**Powered five-finger prosthetic hand, right side, with forearm socket**

**Who and why**
- Adults who have lost the right hand below the elbow and steer by the muscles of the stump.
- Regional health services buy by tender. They score price, weight and repair in the clinic.

**What it must do**
- Power grip, key grip, three-finger pinch and pointing.
- Hold 1 kg at the tip of a straight index finger or of the thumb.
- Bear 17.5 N on the tip of a straight middle finger and 23 N on the thumb's tip.
- Carry a 10 kg bag hooked on four fingers without using power.
- Close from fully open within 1.5 s, unloaded.
- Give way when a grip is forced, and be prised open with a flat battery.
- Turn at the wrist at least 80° each way and stay there against 1.5 N m.

**Limits**
- Wrist joint to middle fingertip: 205 mm at most. Palm width: 95 mm at most.
- Complete with socket and battery: 850 g at most.
- A 16-hour day with 500 full grips; recharged overnight.
- Dry daily wear, with a separate glove for wet work. Sweat inside the socket.
- Electrical safety to IEC 60601-1.

**Must fit**
- The clinics' 50 mm lamination ring size, with four radial M4 screws.
- 7.4 V supply, as in their other arms; 9 V class II medical adapter with a 3.5 x 1.35 mm plug.
- The wearer's scanned forearm. The reference stump ends 85 mm short of the wrist joint.

**Repair**
- A clinic technician changes one finger with hand tools within 30 minutes.

**Business**
- 150 a year of this size and side.
- Factory cost: €3,500 at most.
- The maker is a small precision workshop for orthopaedic devices. Tooling money is €25,000 in all, and two fitters do all assembly, so little can be fitted by hand.

The designer's answer:

## What the loads ask of each joint

I assume natural finger proportions: 48 mm from knuckle to middle joint on the index, 54 on the middle finger, 40 on the little one. If the tip curls one degree for each degree of the knuckle, a tip load counts its own lever twice. Then 1 kg, 40 mm beyond the index's middle joint, asks 9.81 × (48 + 2 × 40) = 1.26 N m at the knuckle. The 17.5 N on the middle finger asks 17.5 × (54 + 2 × 39) = 2.3 N m. The thumb needs 9.81 × 75 = 0.74 N m for 1 kg and 23 × 74 = 1.7 N m for the push.

The bag puts 24.5 N on each finger. At the middle finger's middle joint that is 1.3 N m, held without current.

## One motor for each digit

One large motor that pulls all fingers through a balance would be cheaper. It can't point or make a key grip without extra latches. Each finger therefore gets a motor, and the thumb gets two: one to flex and one to swing between opposing the fingers and lying beside the index. Motors for the middle joints too would add four motors of 14 g each, so those joints are linked to the knuckles.

## Finger motors go in the palm

A 10 mm coreless gearmotor is 36 mm long and starts 10 mm from the knuckle axis. Inside the first segment it would end at 46 mm, but the little finger's middle joint lies at 40. So the motors point back into the palm, four abreast at 19.5 mm pitch, and the gear cases stay fixed. The thumb has no such joint. Its case and motor walk round a fixed wheel. A shorter 12 x 28 mm motor for the swing lies across the heel of the hand.

## A worm that holds the bag

A bevel stage loses less, but it back-drives, so the bag would need current or a brake. I use a single-start worm of module 0.6 and 7 mm pitch diameter on a 25-tooth wheel, at 11 mm centres. Its lead angle is 4.9°. With greased friction of 0.1 the friction angle is about 6°, so it locks.

The price is efficiency, estimated at 0.28. A finger motor geared 100:1 gives 0.2 N m, and 0.2 × 25 × 0.28 = 1.4 N m would lie only 11 % above the index's 1.26. All six motors are therefore geared 125:1:

- **Finger and thumb flexion:** 0.25 N m × 25 × 0.28 = 1.75, say 1.7 N m at peak, 0.86 rated.
- **Thumb swing:** the same peak, 0.95 rated. With the thumb wide open, 1 kg acts 85 mm from the swing axis and asks 0.83.

The worm is alloy steel and the wheel phosphor bronze. Two bronze guides carry the worm's journals, so grip loads stay off the motor. The worm's shoulders thrust on the guides' faces. A 1.2 mm tip on a steel pad would lose less, but a finger's worm would then stop locking if friction fell below about 0.08. Grease and shaking can bring it there and drop the bag. The shoulder that takes a finger's grip has a mean radius of about 2.5 mm. Half the module over the friction radii of thread and shoulder, 0.3 / (3.7 + 2.5), puts the limit at about 0.05.

## A clutch between lock and knock

A locked worm can't yield when a grip is forced. Each wheel therefore sits on a bought tolerance ring that slips at 2.7 N m ±10 %. The low end, 2.43, lies just above the 2.3 N m that must hold. The same ring lets a grip be prised open with no power.

## Narrow fingers from sheet steel

Two side plates of 1 mm hard stainless, pressed on squares of the knuckle shaft, form each first segment. They step inward from 16 mm over their faces at the knuckle to 9.2 at the middle joint. Two crossed links, 1.2 mm thick, run inside them and curl the tip by about 100° while the knuckle turns 90°. A cord would be slimmer, but it stretches and pulls one way only. With its cover the segment is 18.8 mm wide, which leaves 0.7 mm between neighbours.

Metal blocks on the gear case stop the plates one degree past each end of travel. Fingertips are silicone over nylon cores.

## Wrist and socket

A motorised wrist would add mass and draw on the battery. Instead the hand's 25 mm spigot turns in an acetal bush in the 50 mm ring. Three nested wave springs press with 330 N. At a friction of 0.2 on two faces of 15 mm mean radius they hold 330 × 0.2 × 15 × 2 = 2 N m. The preload also exceeds the bag's 98 N, so the joint doesn't lift with the arm hanging. A pin in an arc groove ends the turn at 90° each way.

The 85 mm ahead of the stump takes the wrist board and a 54 mm battery standing lengthwise, with about 13 mm left for leads. An inner socket fits the arm, with a suction valve and two wings over the elbow. Two electrodes sit in silicone seals against sweat, whose tightness is to be tested.

## What 150 a year and €25,000 allow

Injection moulds for the three palm shells alone, at some €10,000 each, would pass the tooling budget. All shells, covers, cores and both sockets are therefore sintered in PA12. That also suits the scanned socket. A carbon socket would be lighter but needs hand lay-up for every wearer. Mould money goes only to eight small press moulds for silicone and nitrile pieces.

Gear cases are 7075 aluminium, milled as two halves. Their guide pockets hold ±0.012 mm, so the guides' sides need no fitting. The thrust guides are still faced to suit, for 0.02 mm of end float, and pressed bushes are reamed again in place. The palm frame and the wrist's platform, ring and lock plate are 6061. Bushes in the digits are turned bronze, and plates and links are laser-cut. The worm, wheel, guides and clutch ring are the same in all six drives, which cuts set-ups and spares.

## Leads across moving joints

Finger motors don't move, so their leads run straight to plugs on the main board's edges. The thumb's five wires, 2.5 mm over their sleeve, bend beside the flexion axis and then twist in a 3.7 mm bore through the swing spigot. A duct on the thumb's fork holds them between the two, so each run crosses one joint. A six-contact coaxial plug on the wrist axis passes power and muscle signals while the hand turns.

A slide switch throws the battery from the drives to the charger, so the hand can't move while it charges.

## Building and changing a finger

Each finger is built as a module and held to the frame by two M2 screws. The palm cover, swing drive and heel cover follow, then thumb, board, back shell, wrist and socket. To change a finger, the technician takes off the back shell, unplugs the motor, peels off the palm pad and reaches both screws through the palm cover.

## Check against the brief

- **Size:** met; 186 mm long against 205, about 85 mm wide over the palm against 95.
- **Mass:** the budget is 670 g, 470 for the hand and 200 for the socket. A sum over the pieces comes nearer 770 g. Both are under 850, but the leads and the boards' components aren't among the pieces and must fit in the 80 g left; to be weighed.
- **1 kg at a tip:** the thumb lifts it at rated torque. The index needs 1.26 N m against 0.86 rated and 1.7 peak, so it lifts in half-second bursts and rests on the worm; lift and heating are to be tested.
- **17.5 N and 23 N:** the thumb's 1.7 N m is held by worm and clutch. The finger's margin is only about 5 %, too little to call it held: the ring's torque after many slips is to be tested, and a ring that wears less chosen if it drops below 2.3 N m.
- **10 kg bag:** shared by four, it asks at most 1.3 N m of a clutch that holds 2.43; the worms' locking and the socket's hold on the arm are to be tested. On two fingers it reaches 2.65 N m and a clutch may slip. A falling bag can hurt a foot, and a stronger clutch would let the wheels' teeth dent, so the instructions ask for all four fingers under such a bag. Whether that is enough is still to be asked of the buyers.
- **Closing:** met; a finger's 90° at 77°/s takes 1.2 s against 1.5, and so does the thumb's swing.
- **Grips:** all four are within the joints' travel.
- **Giving way:** met for forced grips. An open finger knocked backward lands on its metal stop, where the clutch can't help; the blow that stop, plates and links can take must be worked out before release.
- **Wrist:** 90° against 80 met; 2 N m against 1.5 depends on friction, to be tested.
- **Battery:** 0.16 Ah idle plus 500 × 6.6 A s is 1.08 Ah, against 1.2 usable. The charge per grip is an estimate to be tested. Charging at 0.5 A fits in a night.
- **Interfaces:** 50 mm ring, four radial M4 screws, 3.5 x 1.35 mm socket for the 9 V adapter, 7.4 V pack and 85 mm ahead of the stump, all met.
- **IEC 60601-1 and the 30-minute repair:** to be tested.
- **Cost and tooling:** not costed. Shared drives, sintered shells and the hand-turned wrist serve them. Pieces and the fitters' hours must be added up against €3,500, and the eight moulds against €25,000, before release.

Weak spots remain. A finger's worm stops locking, and drops the bag, if friction falls below about 0.05; that is to be tested under shaking with the chosen grease. The hand has no seals and relies on the glove. Changing the battery means taking off the socket. A sideways push of 90 N on the shut thumb, where the swing clutch slips, is estimated at 424 MPa in the thumb's carrier, against a yield near 500. A ring at its upper limit makes that 466; it is to be tested, and the carrier thickened if it bends.

design.py (build123d, millimetres) builds the pieces and their assembly, and ends with product, the parts list, where each made piece names the folder of its shop programs. Its other words: bodies: what moves as one, the first standing still; joins: how the copies of a body hold; joints: a tree, each at 0 in the pose drawn; flexible: thin and springy; stops: copies that meet at the end of a range; loops: pins that close a linkage; couples: gears, screws, belts and cables; order: each copy with the way it comes from, and how far; show: about six seconds of the product at work; stands: false if it is held, hung or bolted down; mounted: what a wall, door or bench holds; bends: pressed aside as the other moves; carries: the load of its use; yearly: how many are made in a year; spec: the ratings, loads, sizes and flows of such a product; drives: what moves each axis; tools: tool points with their payload; harnesses: wires and cables with their ends, holds and runs, cut to length; tolerances: datums, sizes and fits that matter, by piece. Part 1 of 3:

FILE: design.py
"""Five-finger myoelectric right hand on a forearm socket: six worm drives, four linked middle joints and a friction wrist."""
import math
from bisect import bisect
from functools import cache
from itertools import accumulate

from build123d import *


# The hand's frame: X from the wrist seam to the fingertips, Y toward the thumb, Z out of the back.
# Angles round the wrist count from Z toward Y; digit angles count from X toward the palm side.
HAND = Location((0, 0, 42.3), (90, 0, 0))

# ---------------------------------------------------------------- fits and threads
PLAY = 0.04  # off a shaft that runs
TIGHT = 0.03  # on a bush that is pressed; its bore is reamed again in place
PIN_TIGHT = 0.02  # between a ground pin and its reamed hole
FLAT_TIGHT = 0.02  # across the flats of a square or hexagon that is pressed into a broached hole
EDGE = 0.3  # lead-in of shafts, bushes and their seats
# Every thread in metal, the motors' noses too, goes in with medium threadlocker; worms and pivots are greased.
PITCH = {1.6: 0.35, 2: 0.4, 2.5: 0.45, 3: 0.5, 4: 0.7}
CLEAR = {1.6: 1.7, 2: 2.2, 2.5: 2.7, 3: 3.2, 4: 4.3}
SUNK_HEAD = 2.24  # ISO 10642, times the thread
SWING_THREAD, POST_THREAD, FRAME_THREAD, LOCK_THREAD, TRAY_THREAD = (6, 7.5), (7, 9), (6, 8.5), (6.5, 8), (5.5, 7)  # depth, pilot's depth

# ---------------------------------------------------------------- worm drive, the same in all six axes
# A gear case's frame: the wheel turns about Y, the worm lies along X below it, the motor at -X.
MODULE, TEETH, PRESSURE_ANGLE, BACKLASH = 0.6, 25, 20, 0.025  # the play of bushes and guides adds 0.04 to the backlash
WHEEL_W, WHEEL_R, WHEEL_BORE = 4.8, 8.25, 10
COLLAR_W, COLLAR_D, COLLAR_EDGE, HUB_HEX = 5, 9.9, 0.15, 6
GROOVE_W, GROOVE_D = 4.05, 9  # the collar's two lips hold the tolerance ring while the wheel is pressed on
CLUTCH_W, CLUTCH_T, CLUTCH_WAVES, CLUTCH_SQUEEZE = 4, 0.25, 11, 0.04  # the tolerance ring between collar and wheel
WORM_D, WORM_L, WORM_ROOT_W, WORM_CHAMFER = 7, 8, 0.4, 0.6  # pitch diameter, length, groove's floor
JOURNAL_D, JOURNAL_L, WORM_SOCKET, CHIP_ROOM = 4.5, 1.6, 3.8, 1.5  # the worm's motor end
PIVOT_D, PIVOT_L = 3, 2  # its far end; the shoulder round it takes a finger's grip
END_FLOAT = 0.02  # each thrust guide is faced to give this float
CENTRES = (MODULE * TEETH + WORM_D) / 2
THROAT_R, HOB_D = WORM_D / 2 - MODULE, WORM_D + 2.5 * MODULE  # the wheel's teeth wrap the worm over their whole width
ROOT_LIFT = 0.18  # from this height the roots run straight out under the flanks, and let the grease in
LEAD = math.pi * MODULE
LEAD_ANGLE = math.degrees(math.atan(MODULE / WORM_D))  # 4.9 degrees: a grip holds without current
GUIDE_W, GUIDE_H, GUIDE_CHAMFER = 8, 7, 1.1  # the chamfers clear the round corners of the pocket
GUIDE_FLOAT = 2 * PLAY  # across the parting face, where the depths of two pockets add up
GUIDE_BAND = 0.012  # plus or minus, on the guides' sides and their pockets: they set the mesh and line up the case halves
GUIDE_AT, THRUST_T = (WORM_L + END_FLOAT) / 2, PIVOT_L + 1  # the pivot's tip stays clear of the case
MOTOR_GUIDE_T, NOSE_THREAD_L = 4.5, 2.8
MOTOR_AT, MOTOR_D, MOTOR_L, SWING_MOTOR_D, SWING_MOTOR_L, GEARHEAD_L, ENCODER_L = 10, 10, 36, 12, 28, 13, 3
NOSE_D, NOSE_PITCH, NOSE_L, NECK, NECK_L = 5, 0.5, 4.1, 5.4, 1.3  # the case halves close on the square neck and take the motor's torque
MOTOR_SHAFT_D, MOTOR_FLATS, MOTOR_SHAFT_L = 2.5, 2, 8
WHEEL_ROOM_R, WHEEL_ROOM, WORM_ROOM, WORM_ROOM_L, CUTTER_R = 8.6, 2.95, 4.4, 4.4, 1.05
SHAFT_D, BUSH_D, FLANGE_T, FLANGE_D = 6, 8, 0.4, 12  # bushes are pressed in up to their flanges, between which collar and wheel run
CASE_HALF, BARREL_END, BARREL_LOW, BARREL_R = 5.4, 8.5, -16.5, 2.5

# ---------------------------------------------------------------- fingers
FINGERS = ("index", "middle", "ring", "little")
FINGER_PITCH = 19.5
KNUCKLES = [(x, (1.5 - k) * FINGER_PITCH, z) for k, (x, z) in enumerate(((81.5, 21), (85.5, 25), (83.5, 23), (82.5, 19.5)))]
LONG, MEDIUM, SHORT = 54, 48, 40  # knuckle to middle joint
LENGTHS = (MEDIUM, LONG, MEDIUM, SHORT)
FLEXED = (-4, 69, 65, 63)
OPEN, SHUT, OVERRUN = -8, 82, 1  # the metal stops lie this far past the range
KNUCKLE_TIERS, KNUCKLE_ROUND = ((11.3, 2), (10.2, 3.7), (9.2, CASE_HALF)), 0.8  # radius, half width
BAND = KNUCKLE_TIERS[0][1]
LUG_R, LUG_CIRCLE, LUG_ANGLES = 1.8, 11.6, (134, 60, -22)
FOOT_END, FOOT_TOP, FOOT_LOW, FOOT_SCREW, FOOT_LUG = -32, -16.3, -19.5, (-22, 2.7), (-8.3, -17.2)
FOOT_HALF, FOOT_WALL, FOOT_WALL_TOP = 6.6, 1.4, -7.5  # a wall to each side of the motor makes the foot a channel
LUG_SINK_D, DOWEL_SINK_D, FOOT_SINK_D = 2.8, 2.8, 4.2
DOWEL_D, DOWEL_TIGHT, DOWEL_EDGE, DOWEL_HEAD_D, DOWEL_HEAD_T = 2, 0.02, 0.1, 2.6, 0.35  # the links' pins are pressed in up to their heads
ANCHOR_R, ANCHOR_ANGLE, ANCHOR_SEAT = 6.5, 35, WHEEL_ROOM + DOWEL_HEAD_T  # the link's pin on the gear case; its head is sunk
BLOCK_R, BLOCK_ANGLES = (5.25, 7.6), (80, 120)  # a block on each flank of the gear case stops the side plate both ways
LEVER_R, LEVER_ANGLE, TIP_OPEN = 6, -48, 4  # the link's pin on the middle hinge; the tip's angle when the finger is open
LINK_T, LINK_W, LINK_EYE_R, LINK_BOW, LINK_JOGGLE = 1.2, 3, 2.2, (4.5, 1.25), (21, 27.5)
LINK_BELLY = (18.5, 4.2)  # place and width, ahead of the bends
LINK_BORE, LINK_GAP, JOGGLE = 2.05, 0.2, 3.4  # a link has this gap to each side, at both ends
LINK_Y = tuple(CASE_HALF + LINK_GAP + LINK_T / 2 - step for step in (0, JOGGLE))  # mid-plane at the knuckle and at the middle joint
PLATE_T, PLATE_JOGGLE, BEND_R = 1, (27.5, 34), 5
PLATE_Y = tuple(y + LINK_T / 2 + LINK_GAP + PLATE_T / 2 for y in LINK_Y)
PLATE_HUB_R, PLATE_END_R, PLATE_ARM = 7.4, 4.5, (2.8, 2.3)  # hub and end lap the link's eyes and keep them on their pins
PLATE_EYE, PLATE_EYE_R, PLATE_HEEL, PLATE_ARM_AT = (-5, -13), 2.4, (12.5, -10.8), 19.5
SQUARE, SHAFT_HALF, SHAFT_THREAD_L = 4.3, 7.95, 5.3
PIN_D, HINGE_BUSH_D, HINGE_BUSH_L = 4, 5.2, 7
HINGE_R, HINGE_HUB_T, CORE_TILT = 4.8, 6.2, 7
HINGE_T, HINGE_BOSS_R, HINGE_STEP = 4, 3.3, -1.2  # thinner on the palm side, between the links
TANG_H, TANG_L, CORE_SCREW_AT = (4.6, 3), 28, 14  # height at the pin and at the end
CHEEK_R, TIP_CHEEK_R, COVER_HALF, TIP_COVER_HALF, COVER_WALL = 7.8, 5.5, 9.4, 5.8, 1.05
COVER_OPEN, PAD_W, PAD_LAP, PAD_END, PAD_T = 21, 7.6, 1.2, 0.73, 1.1  # the palm side; the pad ends at that share of the length
PAD_FIT, LINK_FLOOR = 0.2, ((0.45, -2.1), (0.75, -6))  # between cover and pad block; under the links' sweep: share of the length, z
# Rows of sculpted bodies: x, y from, y to, z from, z to, fullness above, fullness below, height of the widest line.
FINGERTIP = ((5.8, -5.8, 5.8, -6, 5.7, 2.5, 2.5, 0), (14, -6.7, 6.7, -7, 5.9, 2.3, 2.3, -0.5), (24, -6.4, 6.4, -7.8, 5.3, 2.2, 2.2, -1.2),
             (34, -6.6, 6.6, -10.5, 2.1, 2.2, 2.2, -4.2), (46.5, -6.5, 6.5, -11, -0.7, 2.3, 2.3, -5.9))
LITTLE_TIP = ((5.8, -5.6, 5.6, -6, 5.3, 2.5, 2.5, 0), (12, -5.9, 5.9, -6.6, 5, 2.3, 2.3, -0.8), (19, -5.5, 5.5, -7.4, 4.1, 2.2, 2.2, -1.6),
              (26, -5.5, 5.5, -9.2, 1.6, 2.2, 2.2, -3.8), (36, -5.5, 5.5, -9.6, -0.4, 2.3, 2.3, -5))
TIP_DOME = 5
CORE_R, CORE_SHORT, CORE_SCREW_SEAT, SLEEVE_FIT = (4.1, 3.6, 3.2), 4.5, 3.3, 0.975  # the sleeves are moulded 2.5 % tight
CORE_WAIST, CORE_BARB, CORE_FLATS = (17, 21, 25), (25.6, 27.5), 6.6  # the barb keeps the sleeve on, the flats keep it from turning
SLEEVE_WALL = 1.4  # barb and nose are rounded off to leave this much silicone over them

# ---------------------------------------------------------------- thumb
THUMB_AT, THUMB_FLEXED, THUMB_RANGE, SWING_RANGE = (44, 14, -36.5), 20, (0, 60), (0, 90)
SWING_ARM, SWING_X = 19, 21  # flexion axis to swing axis; the swing wheel's place
SWING_Y, SWING_Z = THUMB_AT[1], THUMB_AT[2] + SWING_ARM
THUMB_BASE = ((-11.5, -9.8, 9.8, -20.6, -1.5, 2.8, 2.9, -11), (6, -10, 10, -21.7, -1, 2.8, 2.7, -11), (16, -11.2, 11.2, -22.4, 0.2, 2.4, 2.3, -11),
              (24.7, -12, 12, -22.7, 0.9, 2.2, 2.2, -11))
THUMB_TIP = ((25, -11.8, 11.8, -22.5, 0.7, 2.2, 2.2, -11), (36, -11.2, 11.2, -21.3, 0.3, 2.2, 2.2, -11), (50, -10.5, 10.5, -20.5, -1.5, 2.2, 2.2, -11),
             (66, -10.8, 10.8, -20.8, -2.8, 2.3, 2.3, -11.5), (84.5, -8, 8, -18.5, -6.5, 2.2, 2.3, -13))
THUMB_DOME, BULGE_R, BULGE_HALF, BULGE_ROUND, BULGE_BLEND, THUMB_WALL = 2.5, 12.5, 9.9, 7, 4, 1
THUMB_CORE = ((9, 13), (9.6, 17), (9.6, 25), (9.4, 30), (8.5, 38), (7.7, 50), (5.8, 68), (3.8, 75), (2.4, 77))  # radius, x
THUMB_SCREWS, THUMB_SCREW_SEAT, SLEEVE_SCREW = ((-2, -7.5), (7.5, -8.5)), 8.8, (36, -1.4)
THUMB_VENT_D, THUMB_FACET, THUMB_EDGE = 1, (80.5, 30), 0.6  # the flat on the tip: x at the vent, slant; its edge and the covers' rim are rounded
SLEEVE_INSERT_AT, INSERTS = -2.45, {2: (3, 3), 4: (5, 3)}  # heat-set inserts: diameter and length for each thread
THUMB_LUGS, THUMB_LUG_R, THUMB_HALF, THUMB_DECK = ((10.2, -4), (6, -18)), 1.7, 7.5, -5.6
THUMB_DRUM, THUMB_BOSS = (9.5, 3.75), (6.5, 4.5)  # the case closes all round the wheel: radius, half width
THUMB_JOURNAL_D, THUMB_BUSH_D, THUMB_HEX = 8, 10, 5
THUMB_HEEL = (-6, -4.2)  # x to, top: it meets the fork's cheeks a degree past open
ARM_END, ARM_H, ARM_Y, ARM_SCREW_AT, LEADS_ANGLE, LEADS_R, LEADS_CLIP, CORE_DECK = 34, 6, 5.3, 21, 40, 7, 30, -6.5
MOTOR_ROOM = ((0.25, 0), (0.25, LEADS_CLIP - 2), (1, 50))  # gap, x: the core's bore widens, so that a loaded thumb stays off its motor
FORK_HALF, FORK_SLOT, FORK_R, FORK_BACK, FORK_FLOOR, FORK_FRONT, FORK_TAIL = 6.1, 4.6, 5.1, -10.7, -8, -5, 4.3
FORK_WEB, FORK_CORNER, FORK_BLEND = (9.8, 16), 2.1, 8  # z from, z to: above the thumb's case a web ties the cheeks against twisting
FORK_EDGE, THUMB_NOSE_R = ((1.5, 4), (FORK_FRONT, 11.5)), 11.2  # a nose on the thumb's case meets the web's slanted front a degree past shut
CAP_FRONT, CAP_LOW, CAP_WALL, BORE_MOUTH = 0.8, 13, 1, 0.7  # the cap over the leads on the fork
LEADS_D, DUCT_ANGLE, DUCT_R = 2.5, 118, (8, 13.5)  # the leads cross the flexion axis beside the fork; the cap's duct holds them on the carrier
SWING_PIN_R, SWING_PIN_DEPTH, HORN_TOP = 7.8, 3.6, 9  # one of the carrier's two horns meets this pin at each end of the swing
SPIGOT_D, SPIGOT_BORE, SPIGOT_END, CLIP_GROOVE = 7, 3.7, 1.9, (5.7, 0.8)  # DIN 471 6 x 0.7
SWING_BUSH_D, SWING_BOSS_R, SWING_BOSS_H, SWING_DISC_R, SWING_DISC_H = 9, 5.8, 9.4, 9.5, 4
SWING_LUGS, SWING_LUG_R, SWING_SCREWS, SWING_SCREW_Y = ((10.2, -2.6), (-10.3, -2.2), (-8.6, 6.1)), 2.1, (-5.5, 2.5), 7

# ---------------------------------------------------------------- palm
PALM = ((0, -28, 28, -28, 28, 2, 2, -1.5), (8, -28.7, 29.5, -28.8, 28, 2.1, 2.1, -0.5), (18, -31.5, 38, -32.5, 28.2, 2.45, 2.05, 1),
        (28, -35, 43.5, -33, 29, 2.65, 1.65, 3), (40, -38, 44, -28, 30.2, 2.7, 1.75, 5.5), (52, -39.8, 43, -19, 31.5, 2.75, 2.4, 8),
        (65, -40.8, 42.3, -14, 33, 2.8, 3.1, 10), (79, -40.3, 42, -12.5, 33.3, 2.7, 3.4, 12))
SHELL_WALL, SEAM_ANGLE, SEAM_GAP, CROSS_SEAM, FRONT_ROUND, RIM_CHAMFER = 2, 10.5, 0.2, 40, 1.5, 0.8
SEAM_GROOVE = 0.5  # width and depth of the step that marks each seam
LIP, LIP_H, LIP_SPAN = (0.9, 1.1), 1.2, (30, 66)  # rebate and tongue under the skin
PALM_FLAT, HEEL, HEEL_WALL = -6.5, ((23, 17.5), (33, 7.5)), 1.8  # the heel's face: x, distance from the swing axis
FRONT_Y = (-50, -39, -28, -18, -9, 0, 8, 15, 22, 29, 37, 43, 50)
FRONT = {-40: (70.5,) * 13,  # the shells' front: at each height, x for each of FRONT_Y
         3: (70.5,) * 13,
         15: (72, 71.5, 71.5, 71.5, 72, 73, 73, 73, 71, 70, 70.5, 77, 82),
         24: (71, 70.5, 70, 69.5, 69, 72.5, 73, 72.5, 69.5, 68, 69.5, 73.5, 77),
         30: (69, 69, 68.5, 67.5, 66.5, 72, 72.5, 72, 67.5, 65, 66, 68, 70),
         36: (63, 63, 63, 63, 62.5, 68.5, 69, 68.5, 62, 58, 58.5, 59, 59)}
KNUCKLE_WINDOW, BAFFLE = (8.5, 6.2, 8), (-18.2, -17)  # half width, top, radius; the wall behind it, from the knuckle
BUTTON_X, BUTTON_D, BUTTON_TOP, BUTTON_TILT = 33.5, 12.6, 29.1, 5
BUTTON_RIM, BUTTON_DISH = 1.1, 0.3
BUTTON_SKIRT_D, BUTTON_SEAT, BUTTON_GAP, BUTTON_TRAVEL, TACT_H = 15, 25.4, 0.25, 0.6, 1.9
BUTTON_WEB, BUTTON_FLARE, BUTTON_FLANGE = 0.65, 1.2, 1  # the conical web stands on the board and holds the cap up
PANEL, PANEL_DEPTH, PANEL_BEVEL = (16.5, 44, 12.5), 0.8, 45  # x from, x to, half width, 3 above the button
BACK_SCREW_X, BACK_SCREW_SEAT, POST_L = 63, 29.5, 20
LAMP_AT, LAMP_WAY, LAMP_L = (21.8, 41.2, 11.8), (-0.5, 0.83, 0.25), 5.2
RIM_X, RIM_ANGLES, RIM_SEAT = 6, (0, 72, -72, 120, -120), 27.7
PALM_SCREWS = ((47, 19.5), (47, -19.5))
FRAME_Z, FRAME_TOP, FRAME_PAD, FRAME_END, FRAME_HALF, FRAME_PAD_X = -3, 3, 7.5, 68.4, 34.6, 50
FRAME_LUG, FRAME_SCREW_Y, FRAME_SCREW_Z, FOOT_FLOOR = (11, 5, 12), 16.5, (1, 9), 3  # lug: x to, width, top
FRAME_RIB, FRAME_RELIEF, WELL_R = (25, 5.5), (7, 0.8), 3.2  # rib: x to, top; over the swing motor: width, depth
SWING_SEAT = (15, SWING_X + SWING_BOSS_H, SWING_Z - BARREL_LOW)  # under the frame: x from, x to, z; its front shoulder keeps the swing case from turning
SWING_NOTCH_R = 3.2  # the shoulder is cut away round a standoff's thread, and bears at the case's two ends
PALM_PAD, PALM_PAD_T = (52.5, 67, -35, 35, 3), 1  # covers the fingers' screws
BOARD_Z, BOARD_T = 21, 1
AERIAL_X, AERIAL_HALF = 59, 6  # the board's edge steps back from the shell's standoff
BOARD_EDGE = ((17, -15), (19, -18.5), (54.5, -18.5), (54.5, -22.5), (60, -22.5), (60, -AERIAL_HALF - 1), (AERIAL_X, -AERIAL_HALF), (AERIAL_X, AERIAL_HALF), (60, AERIAL_HALF + 1),
              (60, 22.5), (19, 22.5), (17, 19))
BOARD_HOLES = ((25.5, -7.5), (31.5, 11.5), (57.3, -19.5), (57.3, 19.5))
MOTOR_PLUGS = ((49, 22.5), (36.9, 22.5), (36.9, -18.5), (49, -18.5), (24.8, 22.5), (24.8, -18.5))  # the mouths face out from the board's edges
POWER_PLUG, SIGNAL_PLUG, LAMP_PLUG = (17, 0), (17, 8.6), (26, 18)

# ---------------------------------------------------------------- wrist and socket
PLATFORM_D, PLATFORM_T, PLATFORM_H, RIM_LUG_R, RIM_LUG_W = 51, 3, 9, 21.3, 6
WRIST_D, WRIST_BUSH_D, WRIST_FLANGE_D, WASHER_T, WASHER_D, WRIST_PLAY = 25, 29, 36, 1, 35, 0.1
RING_D, RING_L, WRIST_GAP, RING_WEB, RING_BORE = 50, 14, 0.4, 5.5, 39  # the usual 50 mm lamination ring
WAVE_H, WAVE_T, WAVE_COUNT = 1, 0.4, 3  # fitted, 2 free; nested, they press with 330 N, and the wrist holds 2 N m
LOCK_X = -(RING_WEB + WASHER_T + WAVE_H + (WAVE_COUNT - 1) * WAVE_T)
LOCK_D, LOCK_T, LOCK_CIRCLE, LOCK_ANGLES = 38, 2.5, 8.8, (0, 120, 240)
STOP_PIN_D, STOP_PIN_L, STOP_CIRCLE, STOP_W, STOP_DEPTH, WRIST_RANGE = 3, 8, 22, 3.4, 2.5, 90
COAX_D, COAX_KNURL_D, COAX_PIN_D, COAX_FLOAT = 10, 10.09, 4, 0.2  # the socket's sprung contacts let the pin stand off centre by the float
COAX_LEGS, COAX_LEG_R, COAX_LEG_D, COAX_HOLE_D = 6, 3.2, 0.9, 1  # the pin is soldered through the board
SOCKET_D, SOCKET_L, SOCKET_WAIST, SOCKET_WALL, SOCKET_PAD = (55, 65), 75, 0.1, 2, 3
SOCKET_SLOPE = (SOCKET_D[1] - SOCKET_D[0]) / 2 / SOCKET_L
RING_SCREW_X, RING_ANGLES = -8, [-15 + 90 * k for k in range(4)]
LINER_SPOTS = (*[(-69.5, -11 + 90 * k) for k in range(4)], (-53.5, -11), (-53.5, 169))  # the inner socket's screws: x, angle
ELECTRODE_TURNS, ELECTRODE, ELECTRODE_PROUD = (0, 180), (18, 10, 4.2), 1.2  # over the extensors and the flexors
SEAL_FACE, SEAL_WEB, SEAL_LIP, SEAL_GROOVE, SEAL_COLLAR = -0.6, 0.5, 0.8, 1, 2  # heights in an electrode's seal
SEAL_STEPS, SEAL_TIGHT = (-0.5, 0.2, 1.1, 1.8, 2.6), 0.1  # from the electrode's side: collar, web, wall, lips
SWITCH_X, SWITCH_ANGLE, SWITCH_SCREWS, SWITCH, SWITCH_TRAVEL, KNOB, SWITCH_PAD = -52.5, 124, 15, (21, 7, 4.5), 3, 3, 2.4
JACK_X, JACK_ANGLE, JACK_D, JACK_L = -31, 240, 8, 9
KEY_ANGLE, KEY_W, KEY_L = 35, 4, 1.2  # a notch in the socket's mouth clocks the inner socket
# The inner socket goes on to the elbow. Rows: x, half axes in Y and Z.
FOREARM = ((-241, 38.6, 35), (-234, 39.2, 34.6), (-218, 41.5, 39.4), (-190, 42.3, 42.1), (-160, 41.3, 41.3), (-130, 38.5, 38.5), (-100, 34.7, 34.7), (-SOCKET_L, 32.2, 32.2))
# Its wall bears on 130 mm of the arm: 1 kg at the fingertips is a couple of 45 N. Two wings close over the elbow's condyles and carry a hooked load; suction keeps the stump seated.
LINER_ROOM = ((-242, 36.6, 33), (-234, 36.8, 32), (-218, 39.3, 37), (-190, 40.1, 39.9), (-165, 39, 38.6), (-150, 35.4, 33.4),
              (-132, 32.6, 29.8), (-114, 29.6, 26.2), (-85, 27.5, 23.8))
BRIM = ((-168, 60), (-181, 18, 14), (-240, 22, 18), (-240, -12, 20), (-222, -60))  # x, y: cut back in the crook of the elbow and behind it
LINER_DOME, LINER_WALL, LINER_DOUBLE = 18, 1.5, -148  # the wall is double as far as this, round the electrodes and their leads
LINER_COLLAR, LINER_GAP, LINER_TAB, LINER_SEAT, INSERT_AT = (-77.5, -64.5), 0.15, 10, 4, 2.3  # the inserts go into through holes, away from the stump
TIE_X, TIE_R, TIE_AHEAD = -69, 22, 30  # a bridge in the collar for the tie on each electrode's lead
VALVE_AT, VALVE_D, VALVE_L, VALVE_BORE = (-102, 33, 192), 7, 2, 3  # x, radius, angle
WRIST_BOARD_D, WRIST_BOARD_T, WRIST_BOARD_CIRCLE, WRIST_BOARD_HOLE = 49.6, 1.6, 22.2, 2.5  # the plug centres the board before its screws are tightened
BATTERY_PLUG, SWITCH_PLUG, JACK_PLUG, ELECTRODE_PLUGS = (0, 16.5), (3.5, -16.5), (-9, 17.3), ((-8, -17.3), (9.3, 17.3))
BATTERY, TRAY_WALL, TRAY_H, TRAY_FOOT = (35, 17, 54), 1, 28, 13.5  # the pack stands along the arm

X, Y, Z = Vector(1, 0, 0), Vector(0, 1, 0), Vector(0, 0, 1)
UP, DOWN = (Align.CENTER, Align.CENTER, Align.MIN), (Align.CENTER, Align.CENTER, Align.MAX)
CUT, KEEP = Mode.SUBTRACT, Mode.INTERSECT


# ---------------------------------------------------------------- sketches and features
def toward(r, angle):
    return r * math.cos(math.radians(angle)), r * math.sin(math.radians(angle))


def round_wrist(x, r, angle):
    return Vector(x, *toward(r, angle)[::-1])


def facing(at, way, x_dir=None):
    return Location(Plane(at, x_dir=x_dir, z_dir=way))


def on_socket(x, angle, depth=0):
    """A place on the socket's cone: z points out of it, x toward the hand."""
    out = round_wrist(0, 1, angle)
    return facing(round_wrist(x, SOCKET_D[0] / 2 - x * SOCKET_SLOPE, angle), out + X * SOCKET_SLOPE, X - out * SOCKET_SLOPE) * Pos(0, 0, -depth)


def outline(*corners):
    """A polygon; a corner's third number is its radius."""
    with BuildSketch() as flat:
        points = [c[:2] for c in corners]
        area = sum(a[0] * b[1] - a[1] * b[0] for a, b in zip(points, points[1:] + points[:1]))
        Polygon(*points[::1 if area > 0 else -1], align=None)
        for c in corners:
            if len(c) > 2 and c[2]:
                fillet(flat.vertices().sort_by_distance((*c[:2], 0))[0], c[2])
    return flat.sketch


def window(x0, x1, y0, y1, r=0):
    return outline((x0, y0, r), (x1, y0, r), (x1, y1, r), (x0, y1, r))


def discs(r, *centres):
    with BuildSketch() as flat:
        with Locations(*(centres or [(0, 0)])):
            Circle(r)
    return flat.sketch


def sector(r0, r1, first, last):
    with BuildSketch() as flat:
        add(outline((0, 0), *[toward(3 * r1, angle) for angle in (first, (first + last) / 2, last)]))
        Circle(r1, mode=KEEP)
        Circle(r0, mode=CUT)
    return flat.sketch


def hexagon(flats):
    with BuildSketch() as flat:
        RegularPolygon(flats / 2, 6, major_radius=False)
    return flat.sketch


def two_flats(d, flats):
    with BuildSketch() as flat:
        Circle(d / 2)
        Rectangle(flats, 2 * d, mode=KEEP)
    return flat.sketch


def block(x0, x1, y0, y1, z0, z1):
    return Solid.make_box(x1 - x0, abs(y1 - y0), z1 - z0, Plane((x0, min(y0, y1), z0)))


def across(sketch, y0, y1, mode=Mode.ADD):
    """Extrudes a side view (x, z) from y0 to y1."""
    extrude(Plane.XZ.offset(-y0) * sketch, amount=abs(y1 - y0), dir=Y * math.copysign(1, y1 - y0), mode=mode)


def upward(sketch, z0, z1, mode=Mode.ADD, at=Location()):
    extrude(at * Pos(0, 0, z0) * sketch, amount=z1 - z0, dir=Plane(at).z_dir, mode=mode)


def turned(*corners, mode=Mode.ADD, at=Location()):
    """Revolves corners (radius, z) about the z axis of at."""
    revolve(at * (Plane.XZ * outline(*corners)), Axis(at.position, Plane(at).z_dir), mode=mode)


def drilled(at, way, d, depth, mode=CUT):
    add(Solid.make_cylinder(d / 2, depth, Plane(at, z_dir=way)), mode=mode)


def tapped(at, way, d, depth, pilot):
    """A thread of that depth in a deeper pilot hole with the drill's point."""
    core = (d - PITCH[d]) / 2
    turned((0, 0), (d / 2, 0), (d / 2, depth), (core, depth), (core, pilot), (0, pilot + 0.6 * core), mode=CUT, at=facing(at, way))


def countersunk(at, d, depth, above=2):
    """The hole for a countersunk screw placed at at."""
    head, hole = SUNK_HEAD * d / 2, CLEAR[d] / 2
    turned((0, above), (head, above), (head, 0), (hole, hole - head), (hole, -depth), (0, -depth), mode=CUT, at=at)


ALONG_X, ALONG_Y = Rot(0, 90, 0), Rot(-90, 0, 0)
LUGS = [toward(LUG_CIRCLE, a) for a in LUG_ANGLES]
ANCHOR, LEVER = toward(ANCHOR_R, ANCHOR_ANGLE), toward(LEVER_R, LEVER_ANGLE)


def link_length(length):
    a, b = toward(ANCHOR_R, ANCHOR_ANGLE + OPEN), toward(LEVER_R, LEVER_ANGLE - TIP_OPEN)
    return round(math.hypot(length + b[0] - a[0], b[1] - a[1]), 1)


def curl(length, flexed):
    """The middle joint's angle that the crossed links give at this knuckle angle."""
    x, z = toward(ANCHOR_R, ANCHOR_ANGLE + flexed)
    span = math.hypot(length - x, z)
    corner = math.acos((span**2 + LEVER_R**2 - link_length(length) ** 2) / (2 * span * LEVER_R))
    return LEVER_ANGLE + 180 + math.degrees(math.atan2(z, length - x) - corner)


# ---------------------------------------------------------------- sculpted bodies
def section(x, y0, y1, z0, z1, above, below, mid):
    """A full oval across X, widest at height mid; above and below: 2 an ellipse, 4 nearly square."""
    y, half, edges = (y0 + y1) / 2, (y1 - y0) / 2, []
    for high, power in ((z1 - mid, above), (z0 - mid, below)):
        turns = [k * math.pi / 400 for k in range(401)]
        rise = [abs(math.sin(t)) ** (2 / power) if 0 < k < 400 else 0 for k, t in enumerate(turns)]
        fine = [Vector(x, y + half * math.copysign(abs(math.cos(t)) ** (2 / power), math.cos(t)), mid + high * r) for t, r in zip(turns, rise)]
        run = [0, *accumulate((b - a).length for a, b in zip(fine, fine[1:]))]
        spots = [(bisect(run, s := run[-1] * k / 12) - 1, s) for k in range(1, 12)]
        points = [fine[0], *(fine[i] + (fine[i + 1] - fine[i]) * ((s - run[i]) / (run[i + 1] - run[i])) for i, s in spots), fine[-1]]
        ways = [Vector(0, 0, way * high).normalized() * (run[-1] / 12) for way in (1, -1)]
        edges.append(Edge.make_spline(points, ways, parameters=list(range(13)), scale=False))
    return Wire(edges)


def domed(row, depth):
    """Rows that close a body's end over depth."""
    x, y0, y1, z0, z1, above, below, mid = row
    y = (y0 + y1) / 2
    return [(x + depth * (1 - math.sqrt(1 - f * f)), y + (y0 - y) * f, y + (y1 - y) * f, mid + (z0 - mid) * f, mid + (z1 - mid) * f, above, below, mid)
            for f in (0.12, 0.2, 0.3, 0.4, 0.5, 0.6, 0.7, 0.8, 0.87, 0.93, 0.97, 0.99, 1)]


def even(rows, count):
    """Rows at even steps, on curves through the given ones that never overshoot."""
    steps = [math.hypot(b[0] - a[0], max(abs(v - u) for u, v in zip(a[1:5], b[1:5]))) for a, b in zip(rows, rows[1:])]
    rates = [[(v - u) / h for u, v in zip(a, b)] for a, b, h in zip(rows, rows[1:], steps)]
    slopes = [rates[0], *([2 * p * q / (p + q) if p * q > 0 else 0 for p, q in zip(a, b)] for a, b in zip(rates, rates[1:])), rates[-1]]
    out = []
    for i in range(count):
        s, k = i * sum(steps) / (count - 1), 0
        while k < len(steps) - 1 and s > steps[k]:
            s, k = s - steps[k], k + 1
        t, h = s / steps[k], steps[k]
        out.append([(1 + 2 * t) * (1 - t) ** 2 * a + t * (1 - t) ** 2 * h * p + t * t * (3 - 2 * t) * b + t * t * (t - 1) * h * q
                    for a, b, p, q in zip(rows[k], rows[k + 1], slopes[k], slopes[k + 1])])
    return out


@cache
def body(rows, wall=0.0, start=0.0, end=0.0, count=24):
    """A smooth solid along X through rows, or with wall the room inside it; start and end: depth of a dome there."""
    if wall:
        near = [(rows[max(k - 1, 0)], rows[min(k + 1, len(rows) - 1)]) for k in range(len(rows))]
        rows = [(r[0], *(r[i] + wall * math.hypot(1, (b[i] - a[i]) / (b[0] - a[0])) * (1 if i % 2 else -1) for i in range(1, 5)), *r[5:]) for r, (a, b) in zip(rows, near)]
    first = domed((rows[0][0] + wall, *rows[0][1:]), start - wall) if start else [rows[0]]
    last = domed((rows[-1][0] - wall, *rows[-1][1:]), wall - end)[::-1] if end else [rows[-1]]
    return Solid.make_loft([section(*r) for r in even([*first, *rows[1:-1], *last], count)])


# ---------------------------------------------------------------- worm drive
def worm_profile(stock=0.0):
    """Corners (radius, z) from the motor end to the pivot's tip, with stock on the two journals."""
    tip, end, journal, pivot = WORM_D / 2 + MODULE, WORM_L / 2, (JOURNAL_D - PLAY) / 2, (PIVOT_D - PLAY) / 2
    return [(journal - EDGE, -end - JOURNAL_L), (journal + stock, EDGE + stock - end - JOURNAL_L), (journal + stock, -end), (tip - WORM_CHAMFER, -end), (tip, WORM_CHAMFER - end),
            (tip, end - WORM_CHAMFER), (tip - WORM_CHAMFER, end), (pivot + stock, end), (pivot + stock, end + PIVOT_L - EDGE), (pivot - EDGE, end + PIVOT_L), (0, end + PIVOT_L)]


def make_worm():
    tip, root, rear = WORM_D / 2 + MODULE, WORM_D / 2 - 1.25 * MODULE, -WORM_L / 2 - JOURNAL_L
    mouth = WORM_ROOT_W / 2 + (tip + 0.1 - root) * math.tan(math.radians(PRESSURE_ANGLE))
    gap = outline((root, -WORM_ROOT_W / 2), (tip + 0.1, -mouth), (tip + 0.1, mouth), (root, WORM_ROOT_W / 2))
    turn = Solid.sweep((Plane.XZ * gap).face(), Wire([Edge.make_helix(LEAD, LEAD, WORM_D / 2)]), is_frenet=True)
    with BuildPart() as worm:
        turned((0, rear), *worm_profile(), at=Rot(0, 0, 45))
        for k in range(-3, 3):
            add(Pos(0, 0, k * LEAD) * turn, mode=CUT, clean=False)
        upward(two_flats(MOTOR_SHAFT_D, MOTOR_FLATS), rear, rear + WORM_SOCKET, CUT)  # slides on the motor's flats
        drilled(Z * rear, Z, MOTOR_FLATS - 0.05, WORM_SOCKET + CHIP_ROOM)
    return worm.part


def flank_point(side, z, depth):
    """Where the worm touches a flank of the wheel: z from the wheel's middle, depth inside its pitch line."""
    pitch, taper, twist = MODULE * TEETH / 2, math.tan(math.radians(PRESSURE_ANGLE)), MODULE / 2
    y = WORM_D / 2 + depth
    r = math.hypot(y, z)
    on_worm = side * (LEAD / 4 + BACKLASH / 2 - (r - WORM_D / 2) * taper) - twist * math.atan2(z, y)
    touch = depth / (side * taper * y / r - twist * z / r**2)
    return Vector(touch, pitch - depth).rotate(Axis.Z, math.degrees((touch - on_worm) / pitch))


def tooth_gap(z):
    """The gap that the worm's hob leaves between two teeth, at z from the wheel's middle."""
    root, rim = math.sqrt(HOB_D**2 / 4 - z**2) - WORM_D / 2, MODULE * TEETH / 2 - WHEEL_R
    floor = CENTRES - max(WORM_D / 2 + root, HOB_D / 2 - ROOT_LIFT)
    flanks = [[flank_point(side, z, root + (rim - root) * share) for share in (0, 0.4, 0.65, 0.85, 1)] for side in (1, -1)]
    with BuildSketch(Plane.XY.offset(z)) as gap:
        with BuildLine():
            Spline(*flanks[0])
            Line(flanks[0][-1], flanks[1][-1])
            Spline(*flanks[1][::-1])
            Polyline(flanks[1][0], *[(4 * near[0] + far[0]).normalized() * floor for near, far in (flanks[::-1], flanks)], flanks[0][0])
        make_face()
    return gap.sketch


def make_worm_wheel():
    end, bore = WHEEL_W / 2, WHEEL_BORE / 2
    with BuildPart() as gap:
        loft([tooth_gap(k * (end + 0.1) / 3) for k in range(-3, 4)])
    with BuildPart() as wheel:
        turned((bore + EDGE, -end), (WHEEL_R, -end), (WHEEL_R, end), (bore + EDGE, end), (bore, end - EDGE), (bore, EDGE - end))
        Torus(CENTRES, THROAT_R, mode=CUT)
        with PolarLocations(0, TEETH):
            add(gap.part, mode=CUT)
    return wheel.part


def collar(journal=0.0, half=0.0):
    """The grooved collar for a clutch ring, and a journal to each side of it."""
    lip, end, r = COLLAR_D / 2, COLLAR_W / 2, (journal - PLAY) / 2
    side = [(GROOVE_D / 2, GROOVE_W / 2), (lip, GROOVE_W / 2), (lip, end - COLLAR_EDGE), (lip - COLLAR_EDGE, end)]
    side += [(r, end), (r, half - EDGE), (r - EDGE, half), (0, half)] if journal else [(0, end)]
    with BuildPart() as part:
        turned(*side, *[(r, -z) for r, z in side[::-1]])
    return part.part


def make_clutch_hub():
    with BuildPart() as hub:
        add(collar())
        upward(hexagon(HUB_HEX - FLAT_TIGHT), -COLLAR_W, COLLAR_W, CUT)
    return hub.part


def guide(thickness, bore):
    """A bronze block that carries one journal of the worm; the face toward the worm lies on z = 0."""
    with BuildPart() as part:
        Box(GUIDE_H - PLAY, GUIDE_W - GUIDE_FLOAT, thickness, align=UP)
        chamfer(part.edges().filter_by(Axis.Y).group_by(Axis.Z)[-1], GUIDE_CHAMFER)
        Hole(bore / 2)
    return part.part


def make_thrust_guide():
    return guide(THRUST_T, PIVOT_D)


def make_motor_guide():
    with BuildPart() as part:
        add(guide(MOTOR_GUIDE_T, JOURNAL_D))
        drilled(Z * MOTOR_GUIDE_T, -Z, NOSE_D, NOSE_THREAD_L)  # M5 x 0.5 for the motor's nose
    return part.part


def bush(bore, d, length, flange=FLANGE_D):
    """The flange lies under z = 0."""
    r, rim = (d + TIGHT) / 2, flange / 2
    with BuildPart() as part:
        turned((bore / 2, -FLANGE_T), (rim, -FLANGE_T), (rim, 0), (r, 0), (r, length - EDGE), (r - EDGE, length), (bore / 2, length))
    return part.part


def make_bush():
    return bush(SHAFT_D, BUSH_D, CASE_HALF - WHEEL_ROOM)


def make_hinge_bush():
    return bush(PIN_D, HINGE_BUSH_D, HINGE_BUSH_L - FLANGE_T, 2 * HINGE_BOSS_R)


def make_thumb_bush():
    return bush(THUMB_JOURNAL_D, THUMB_BUSH_D, THUMB_BOSS[1] - WHEEL_ROOM)


def make_swing_bush():
    return bush(SPIGOT_D, SWING_BUSH_D, SWING_BOSS_H - WHEEL_ROOM)


def seat(at, way, d, depth, edge=EDGE):
    """A bore with a lead-in at its mouth."""
    turned((0, 0), (d / 2 + edge, 0), (d / 2, edge), (d / 2, depth), (0, depth), mode=CUT, at=facing(at, way))


def gear_room(side, bush_d=BUSH_D, way=1):
    """The pockets of one case half for wheel, worm, guides, motor neck and bush; the motor lies toward -way."""
    ends = lambda a, b: sorted((way * a, way * b))
    across(discs(WHEEL_ROOM_R), 0, side * WHEEL_ROOM, CUT)
    across(window(-WORM_ROOM_L, WORM_ROOM_L, -CENTRES - WORM_ROOM, -CENTRES + WORM_ROOM, CUTTER_R), 0, side * WORM_ROOM, CUT)
    across(window(*ends(-GUIDE_AT - MOTOR_GUIDE_T, GUIDE_AT + THRUST_T), -CENTRES - GUIDE_H / 2, -CENTRES + GUIDE_H / 2, CUTTER_R), 0, side * GUIDE_W / 2, CUT)
    across(window(*ends(-MOTOR_AT - 1, -GUIDE_AT), -CENTRES - NECK / 2, -CENTRES + NECK / 2), 0, side * NECK / 2, CUT)
    seat(Y * side * WHEEL_ROOM, Y * side, bush_d, SWING_BOSS_H)


# ---------------------------------------------------------------- fingers
def knuckle_half(side):
    """Half a knuckle's gear case: the tapped case at side -1, the lid at +1."""
    steps = [(0, 0), (KNUCKLE_TIERS[0][0], 0)]
    for (r, h), (inner, _) in zip(KNUCKLE_TIERS, [*KNUCKLE_TIERS[1:], (0, 0)]):
        steps += [(r, h, KNUCKLE_ROUND), (inner, h)]
    barrel = outline((BARREL_END, -1), (BARREL_END, BARREL_LOW, BARREL_R), (-2.5, BARREL_LOW, 2), (-5.5, FOOT_LOW, 2), (FOOT_END, FOOT_LOW, 0.5),
                     (FOOT_END, FOOT_TOP), (-MOTOR_AT, FOOT_TOP, CUTTER_R), (-MOTOR_AT, -4), (-6, -3))
    wall = outline((-2.5, -CENTRES, 2), (-2.5, BARREL_LOW, 2), (-5.5, FOOT_LOW, 2), (FOOT_END, FOOT_LOW, 0.5), (FOOT_END, FOOT_TOP + 2, 1),
                   (FOOT_SCREW[0] - 2, FOOT_WALL_TOP, 4), (-6, FOOT_WALL_TOP, 2))
    with BuildPart() as half:
        turned(*steps, at=facing((0, 0, 0), Y * side, -Z))
        across(barrel, 0, side * CASE_HALF)
        across(wall, side * (FOOT_HALF - FOOT_WALL), side * FOOT_HALF)
        across(sector(*BLOCK_R, *BLOCK_ANGLES), 0, side * (SHAFT_HALF - 0.15))
        across(discs(LUG_R, *LUGS), 0, side * BAND)
        gear_room(side)
        across(discs((CLEAR[1.6] if side > 0 else 1.6) / 2, *LUGS, FOOT_LUG), 0, side * CASE_HALF, CUT)
        across(discs(LUG_SINK_D / 2, FOOT_LUG), BAND if side > 0 else -CASE_HALF, side * FOOT_HALF, CUT)
        across(discs(DOWEL_SINK_D / 2, ANCHOR), 0, side * ANCHOR_SEAT, CUT)
        seat((ANCHOR[0], side * ANCHOR_SEAT, ANCHOR[1]), Y * side, DOWEL_D, CASE_HALF, DOWEL_EDGE)
        drilled((FOOT_SCREW[0], side * FOOT_SCREW[1], FOOT_LOW), Z, 2, FOOT_TOP - FOOT_LOW)
    return half.part


def make_knuckle_case():
    return knuckle_half(-1)


def make_knuckle_lid():
    return knuckle_half(1)


def make_knuckle_shaft():
    shoulder = PLATE_Y[0] - PLATE_T / 2
    with BuildPart() as shaft:
        add(collar(SHAFT_D, SHAFT_HALF))
        for end in (1, -1):
            with BuildSketch(Plane.XY.offset(end * shoulder)):
                Circle(SHAFT_D)
                Rectangle(SQUARE + FLAT_TIGHT, SQUARE + FLAT_TIGHT, mode=CUT)  # a side plate is pressed on
            extrude(amount=end * PLATE_T, mode=CUT)
            seat(Z * end * SHAFT_HALF, Z * -end, 2.5, SHAFT_THREAD_L)
        Hole((2.5 - PITCH[2.5]) / 2)
    return shaft.part


def joggled(flat, t, bends, levels, side=1):
    """A side view in sheet t thick, stepped by two bends from one mid-plane to another."""
    (x0, x1), (y0, y1) = bends, levels
    shift = t / 2 * math.tan(math.atan2(y0 - y1, x1 - x0) / 2)
    edge = [(-20, y0 + t / 2, 0), (x0 + shift, y0 + t / 2, BEND_R + t), (x1 + shift, y1 + t / 2, BEND_R), (70, y1 + t / 2, 0),
            (70, y1 - t / 2, 0), (x1 - shift, y1 - t / 2, BEND_R + t), (x0 - shift, y0 - t / 2, BEND_R), (-20, y0 - t / 2, 0)]
    with BuildPart() as sheet:
        across(flat, -10, 10)
        upward(outline(*[(x, side * y, r) for x, y, r in edge]), -20, 20, KEEP)
    return sheet.part

def plate_outline(length):
    ex, ez = PLATE_EYE
    with BuildSketch() as flat:
        Circle(PLATE_HUB_R)
        add(outline((2, 5.5), (PLATE_ARM_AT, PLATE_ARM[0], 10), (length, PLATE_ARM[1]), (length, -PLATE_ARM[1]), (PLATE_ARM_AT, -PLATE_ARM[0], 2),
                    (*PLATE_HEEL, 2), (0, ez + 0.8, 5), (ex, ez - 1.5), (ex - 1.5, ez), (ex + 0.5, -8, 4), (ex, -3)))
        add(discs(PLATE_EYE_R, PLATE_EYE))
        add(discs(PLATE_END_R, (length, 0)))
        add(sector(BLOCK_R[0] - 0.25, PLATE_HUB_R + 1, BLOCK_ANGLES[0] + OPEN - OVERRUN, BLOCK_ANGLES[1] + SHUT + OVERRUN), mode=CUT)  # the stop block's way
        Rectangle(SQUARE, SQUARE, mode=CUT)
        add(discs(DOWEL_D / 2, PLATE_EYE), mode=CUT)
        add(discs(PIN_D / 2, (length, 0)), mode=CUT)
    return flat.sketch


def make_side_plate(length, side):
    return joggled(plate_outline(length), PLATE_T, PLATE_JOGGLE, PLATE_Y, side)


def link_outline(length):
    """Bowed over the knuckle shaft and under the middle pin."""
    span, (at, bow), w = link_length(length), LINK_BOW, LINK_W / 2
    belly = (LINK_BELLY[0], bow * (span - 2 * LINK_BELLY[0]) / (span - 2 * at), LINK_BELLY[1] / 2, 6)
    spine = [(0, 0, w, 0), (at, bow, w, 6), belly, (span - at, -bow, w, 6), (span, 0, w, 0)]
    with BuildSketch() as flat:
        add(outline(*[(x, z + half, r) for x, z, half, r in spine], *[(x, z - half, r) for x, z, half, r in spine[::-1]]))
        add(discs(LINK_EYE_R, (0, 0), (span, 0)))
        add(discs(LINK_BORE / 2, (0, 0), (span, 0)), mode=CUT)
    return flat.sketch


def make_link(length, side):
    return joggled(link_outline(length), LINK_T, LINK_JOGGLE, LINK_Y, side)


def make_middle_pin():
    with BuildPart() as pin:
        Cylinder((PIN_D - PLAY) / 2, 2 * PLATE_Y[1] + PLATE_T)
        chamfer(pin.edges().filter_by(GeomType.CIRCLE), EDGE)
        Hole(2.5 / 2)  # M2.5 right through
    return pin.part


def headed_pin(under, over):
    """A link's pin: the head's bearing face on z = 0, and the lengths that stand under and over it."""
    r, head, e = (DOWEL_D + DOWEL_TIGHT) / 2, DOWEL_HEAD_D / 2, DOWEL_EDGE
    stub = [(r, -DOWEL_HEAD_T), (r, e - under), (r - e, -under)] if under > DOWEL_HEAD_T else []
    with BuildPart() as pin:
        turned((0, over), (r - e, over), (r, over - e), (r, 0), (head, 0), (head, -DOWEL_HEAD_T), *stub, (0, -under))
    return pin.part


LEVER_SEAT = HINGE_T / 2 - DOWEL_HEAD_T
PIN_ENDS = [y - PLATE_T / 2 - 0.15 for y in PLATE_Y]  # short of the side plates
CORE_AXIS = Rot(0, CORE_TILT, 0)


def make_anchor_pin():
    return headed_pin(DOWEL_HEAD_T, PIN_ENDS[0] - ANCHOR_SEAT)


def make_lever_pin():
    return headed_pin(PIN_ENDS[1] - LEVER_SEAT, PIN_ENDS[1] + LEVER_SEAT)


def tang(room=0.0):
    """The hinge's spine, which carries a fingertip."""
    root, end = [h / 2 + room for h in TANG_H]
    return Rot(0, 0, -CORE_TILT) * outline((0, -root), (TANG_L + 3 * room, -end, 1), (TANG_L + 3 * room, end, 1), (0, root))


def make_middle_hinge():
    x, z = LEVER
    with BuildSketch() as flat:
        Circle(HINGE_R)
        add(tang())
        add(discs(LINK_EYE_R, LEVER))
    with BuildSketch() as hub:
        Circle(HINGE_R)
        add(window(-HINGE_R, HINGE_R, -HINGE_R - 1, HINGE_STEP), mode=CUT)
        Circle(HINGE_BOSS_R)
    with BuildPart() as hinge:
        across(flat.sketch, -HINGE_T / 2, HINGE_T / 2)
        across(hub.sketch, -HINGE_HUB_T / 2, HINGE_HUB_T / 2)
        across(discs(2 / 2, toward(CORE_SCREW_AT, -CORE_TILT)), -HINGE_T, HINGE_T, CUT)
        seat(Y * -HINGE_HUB_T / 2, Y, HINGE_BUSH_D, HINGE_HUB_T)
        drilled((x, -HINGE_T / 2, z), Y, DOWEL_SINK_D, DOWEL_HEAD_T)
        seat((x, -LEVER_SEAT, z), Y, DOWEL_D, HINGE_T, DOWEL_EDGE)
    return hinge.part


def core_body(rows, fit=1.0, start=0.0):
    """The tip core's outside: a flat paddle with a barb at each side, which the sleeve snaps over."""
    (root, waist, nose), barb = CORE_R, rows[3][2] - 1
    steps = zip((root, root, waist, waist, barb, barb), (start, *CORE_WAIST, *CORE_BARB))
    end = rows[-1][0] - CORE_SHORT
    with BuildPart() as core:
        turned((0, start), *[(r * fit, x) for r, x in steps], (nose * fit, end, 2), (0, end), at=CORE_AXIS * ALONG_X)
        add(CORE_AXIS * block(-1, end + 1, -10, 10, -CORE_FLATS * fit / 2, CORE_FLATS * fit / 2), mode=KEEP)
        add(body(((-2, *rows[0][1:]), *rows), SLEEVE_WALL, end=TIP_DOME, count=30), mode=KEEP)
    return core.part


def lever_room():
    """Room for the hinge's lever and the links' eyes, open toward the joint."""
    with BuildPart() as room:
        x, z = LEVER
        across(outline((0, z + 2.6), (x + 2.6, z + 2.6, 2), (x + 2.6, z - 5), (0, z - 5)), -PAD_W / 2, PAD_W / 2)
    return room.part


def make_tip_core(rows):
    with BuildPart() as core:
        add(core_body(rows, start=7.5))
        across(tang(0.1), -HINGE_T / 2 - 0.1, HINGE_T / 2, CUT)
        countersunk(CORE_AXIS * facing((CORE_SCREW_AT, CORE_SCREW_SEAT, 0), Y), 2, 2)
    return core.part


def fingertip_skin(rows):
    return body(rows, end=TIP_DOME, count=30)


def make_fingertip(rows):
    with BuildPart() as sleeve:
        add(fingertip_skin(rows))
        add(core_body(rows, SLEEVE_FIT), mode=CUT)
        add(lever_room(), mode=CUT)
    return sleeve.part


@cache
def cover_body(length, wall=0.0):
    """The first segment's skin, or what lies wall under it. Rows: x, half width, z from, z to, radius above, radius below."""
    rows = ((-9, COVER_HALF, -13, 10.9, 3.5, 3), (2, COVER_HALF, -13, 10.5, 3.7, 3), (13, 9.3, -12.3, 9.1, 4.8, 4.5), (26.5, 9.2, -8.9, 7.5, 4.8, 5.9),
            (max(length / 2 + 10.5, 33.5), 7.6, -7.4, 6.7, 4.4, 4.9), (max(length - 3, SHORT), 6.1, -6.1, 6.1, 3.2, 3.2), (length + 12, 5.9, -6, 6, 2.8, 2.8))
    with BuildPart() as skin:
        loft([Plane.YZ.offset(x) * outline((wall - w, z0 + wall, low - wall), (w - wall, z0 + wall, low - wall), (w - wall, z1 - wall, top - wall), (wall - w, z1 - wall, top - wall))
              for x, w, z0, z1, top, low in even(rows, 18)])
    return skin.part


def make_finger_cover(length):
    seats = [y + PLATE_T / 2 for y in PLATE_Y]
    with BuildSketch() as side_view:
        Circle(CHEEK_R)
        add(discs(TIP_CHEEK_R, (length, 0)))
        add(outline((0, -7.6), (7, -7.6, 6), (17, -14), (length - 12, -14), (length - 7, -4.5, 2), (length, -4.5), (length, 4), (length - 3.6, 4), (length - 3.6, 12),
                    (9, 12), (5, 7.6, 3), (0, 7.6)))
    with BuildPart() as cover:
        add(cover_body(length))
        add(cover_body(length, COVER_WALL), mode=CUT)
        across(side_view.sketch, -10, 10, KEEP)
        across(discs(KNUCKLE_TIERS[1][0] + 1.2), -CASE_HALF - 0.4, CASE_HALF + 0.4, CUT)
        turned((0, -5), (11.4, -5), (LUG_CIRCLE + LUG_R + 0.3, -2.7, 1), (LUG_CIRCLE + LUG_R + 0.3, 2.7, 1), (11.4, 5), (0, 5), mode=CUT, at=ALONG_Y)  # passes over the lugs
        add(block(0, COVER_OPEN, -seats[0] - 0.25, seats[0] + 0.25, -15, -4.5), mode=CUT)
        add(block(0, length, -PAD_W / 2, PAD_W / 2, -15, 0), mode=CUT)  # the hinge passes here
        add(block(0, length + 7, -seats[1], seats[1], -PLATE_END_R - 0.1, PLATE_END_R + 0.1), mode=CUT)
        across(discs(TIP_CHEEK_R + 0.1, (length, 0)), -PAD_W / 2, PAD_W / 2, CUT)
        for side in (1, -1):
            across(outline((-4.5, -4.5, 4), (14, -3, 2), (14, 3, 2), (-4.5, 4.5, 4)), side * seats[0], side * (COVER_HALF - 0.5))  # rib that lies on the side plate
            add(Solid.make_cylinder(3.6, 3, Plane((length, side * seats[1], 0), z_dir=Y * side)) & cover_body(length, COVER_WALL / 2))  # boss that lies on its end
            countersunk(facing(Y * side * COVER_HALF, Y * side), 2.5, 3)
            drilled((length, side * TIP_COVER_HALF, 0), Y * side, 5, 2)
            drilled((length, 0, 0), Y * side, CLEAR[2.5], 8)
    return cover.part


def pad_strip(length, wall, lap=0.0):
    """What lies wall under the cover's skin, over its slot and lap to each side."""
    return block(COVER_OPEN, length * PAD_END, -PAD_W / 2 - lap, PAD_W / 2 + lap, -15, 0) & cover_body(length, wall)


def make_pad_block(length):
    """Bridges the side plates' lower edges and fills the cover's slot, so that a grip bears on the steel."""
    (x0, z0), (x1, z1) = LINK_FLOOR
    inside = list(zip((0, *PLATE_JOGGLE, length), [y - PLATE_T / 2 for y in PLATE_Y for _ in range(2)]))
    with BuildPart() as links:
        across(outline((x0 * length, z0), (x1 * length, z1), (x1 * length, z0)), -COVER_HALF, COVER_HALF)
        upward(outline(*inside, *[(x, -y) for x, y in inside[::-1]]), -15, 0, KEEP)
    with BuildPart() as part:
        add(pad_strip(length, COVER_WALL + PAD_FIT, COVER_HALF))
        add(pad_strip(length, 0, -PAD_FIT))
        across(outline((PLATE_ARM_AT, -PLATE_ARM[0]), (length, -PLATE_ARM[1]), (length, 1), (PLATE_ARM_AT, 1)), -COVER_HALF, COVER_HALF, CUT)
        add(links.part, mode=CUT)
    return part.part


def make_grip_pad(length):
    with BuildPart() as pad:
        add(pad_strip(length, -PAD_T, PAD_LAP))
        add(pad_strip(length, 0, PAD_LAP), mode=CUT)
    return pad.part


# ---------------------------------------------------------------- thumb
def thumb_half(side):
    (x, z), r = THUMB_LUGS[1], THUMB_LUG_R
    with BuildSketch() as nose:
        add(Rot(0, 0, THUMB_RANGE[0] - OVERRUN) * outline(*FORK_EDGE, (2, 9)))
        Circle(THUMB_NOSE_R, mode=KEEP)
    with BuildPart() as half:
        across(outline((-BARREL_END, THUMB_HEEL[1]), (-BARREL_END, BARREL_LOW, BARREL_R), (MOTOR_AT, BARREL_LOW), (MOTOR_AT, THUMB_DECK), (-4.5, THUMB_DECK), THUMB_HEEL), 0, side * CASE_HALF)
        for radius, width in (THUMB_DRUM, THUMB_BOSS):
            across(discs(radius), 0, side * width)
        across(outline((-BARREL_END, 0), (-BARREL_END, -CENTRES), (MOTOR_AT, -CENTRES), (MOTOR_AT, THUMB_DECK), (BARREL_END, THUMB_DECK, CUTTER_R), (BARREL_END, 0)), 0, side * THUMB_DRUM[1])
        across(outline(toward(THUMB_BOSS[0], 160), (-BARREL_END, THUMB_DECK), (BARREL_END, THUMB_DECK), toward(THUMB_BOSS[0], 20)), 0, side * THUMB_BOSS[1])
        across(nose.sketch, 0, side * BAND)
        across(discs(r, THUMB_LUGS[0]), 0, side * BAND)
        across(window(0, MOTOR_AT, THUMB_DECK, THUMB_LUGS[0][1]), 0, side * BAND)
        across(window(x - r, x + r, z - r, -CENTRES, r - 0.1), 0, side * BAND)
        across(window(-4.5, MOTOR_AT, -CENTRES - ARM_H / 2, THUMB_DECK), side * ARM_Y, side * THUMB_HALF)
        across(window(0, ARM_END, -CENTRES - ARM_H / 2, -CENTRES + ARM_H / 2, 1.5), side * ARM_Y, side * THUMB_HALF)  # carries the thumb's core
        gear_room(side, THUMB_BUSH_D, way=-1)
        across(discs((CLEAR[1.6] if side > 0 else 1.6) / 2, *THUMB_LUGS), 0, side * BAND, CUT)
        across(discs(2 / 2, *THUMB_SCREWS, (ARM_SCREW_AT, -CENTRES)), side * 3, side * THUMB_HALF, CUT)
    return half.part


def make_thumb_case():
    return thumb_half(-1)


def make_thumb_lid():
    return thumb_half(1)


def make_thumb_hub():
    """Stands between the fork's cheeks and carries the fixed wheel; the thumb's case turns on its journals."""
    with BuildPart() as hub:
        add(collar(THUMB_JOURNAL_D, FORK_SLOT - PLAY))
        upward(hexagon(THUMB_HEX - FLAT_TIGHT), -FORK_HALF, FORK_HALF, CUT)
    return hub.part


def make_thumb_shaft():
    """Keys the hub to both cheeks; its flats are ground, 0.01 to 0.03 tight in their broached holes."""
    r, lead = THUMB_HEX / 2 - EDGE, FORK_HALF - 1
    with BuildPart() as shaft:
        upward(hexagon(THUMB_HEX), -FORK_HALF, FORK_HALF)
        turned((0, -FORK_HALF), (r, -FORK_HALF), (r + 1, -lead), (r + 1, lead), (r, FORK_HALF), (0, FORK_HALF), mode=KEEP)
    return shaft.part


HORN_FACE = STOP_PIN_D / 2 + SWING_PIN_R * math.radians(OVERRUN)  # from the swing axis


def swing_pin_way():
    """The step in the carrier's shoulder that passes the swing's stop pin."""
    with BuildPart() as room:
        across(window(-40, FORK_FLOOR - 0.9, SWING_ARM - HORN_FACE, 40, 1.6), FORK_TAIL - 0.2, FORK_HALF)
    return room.part
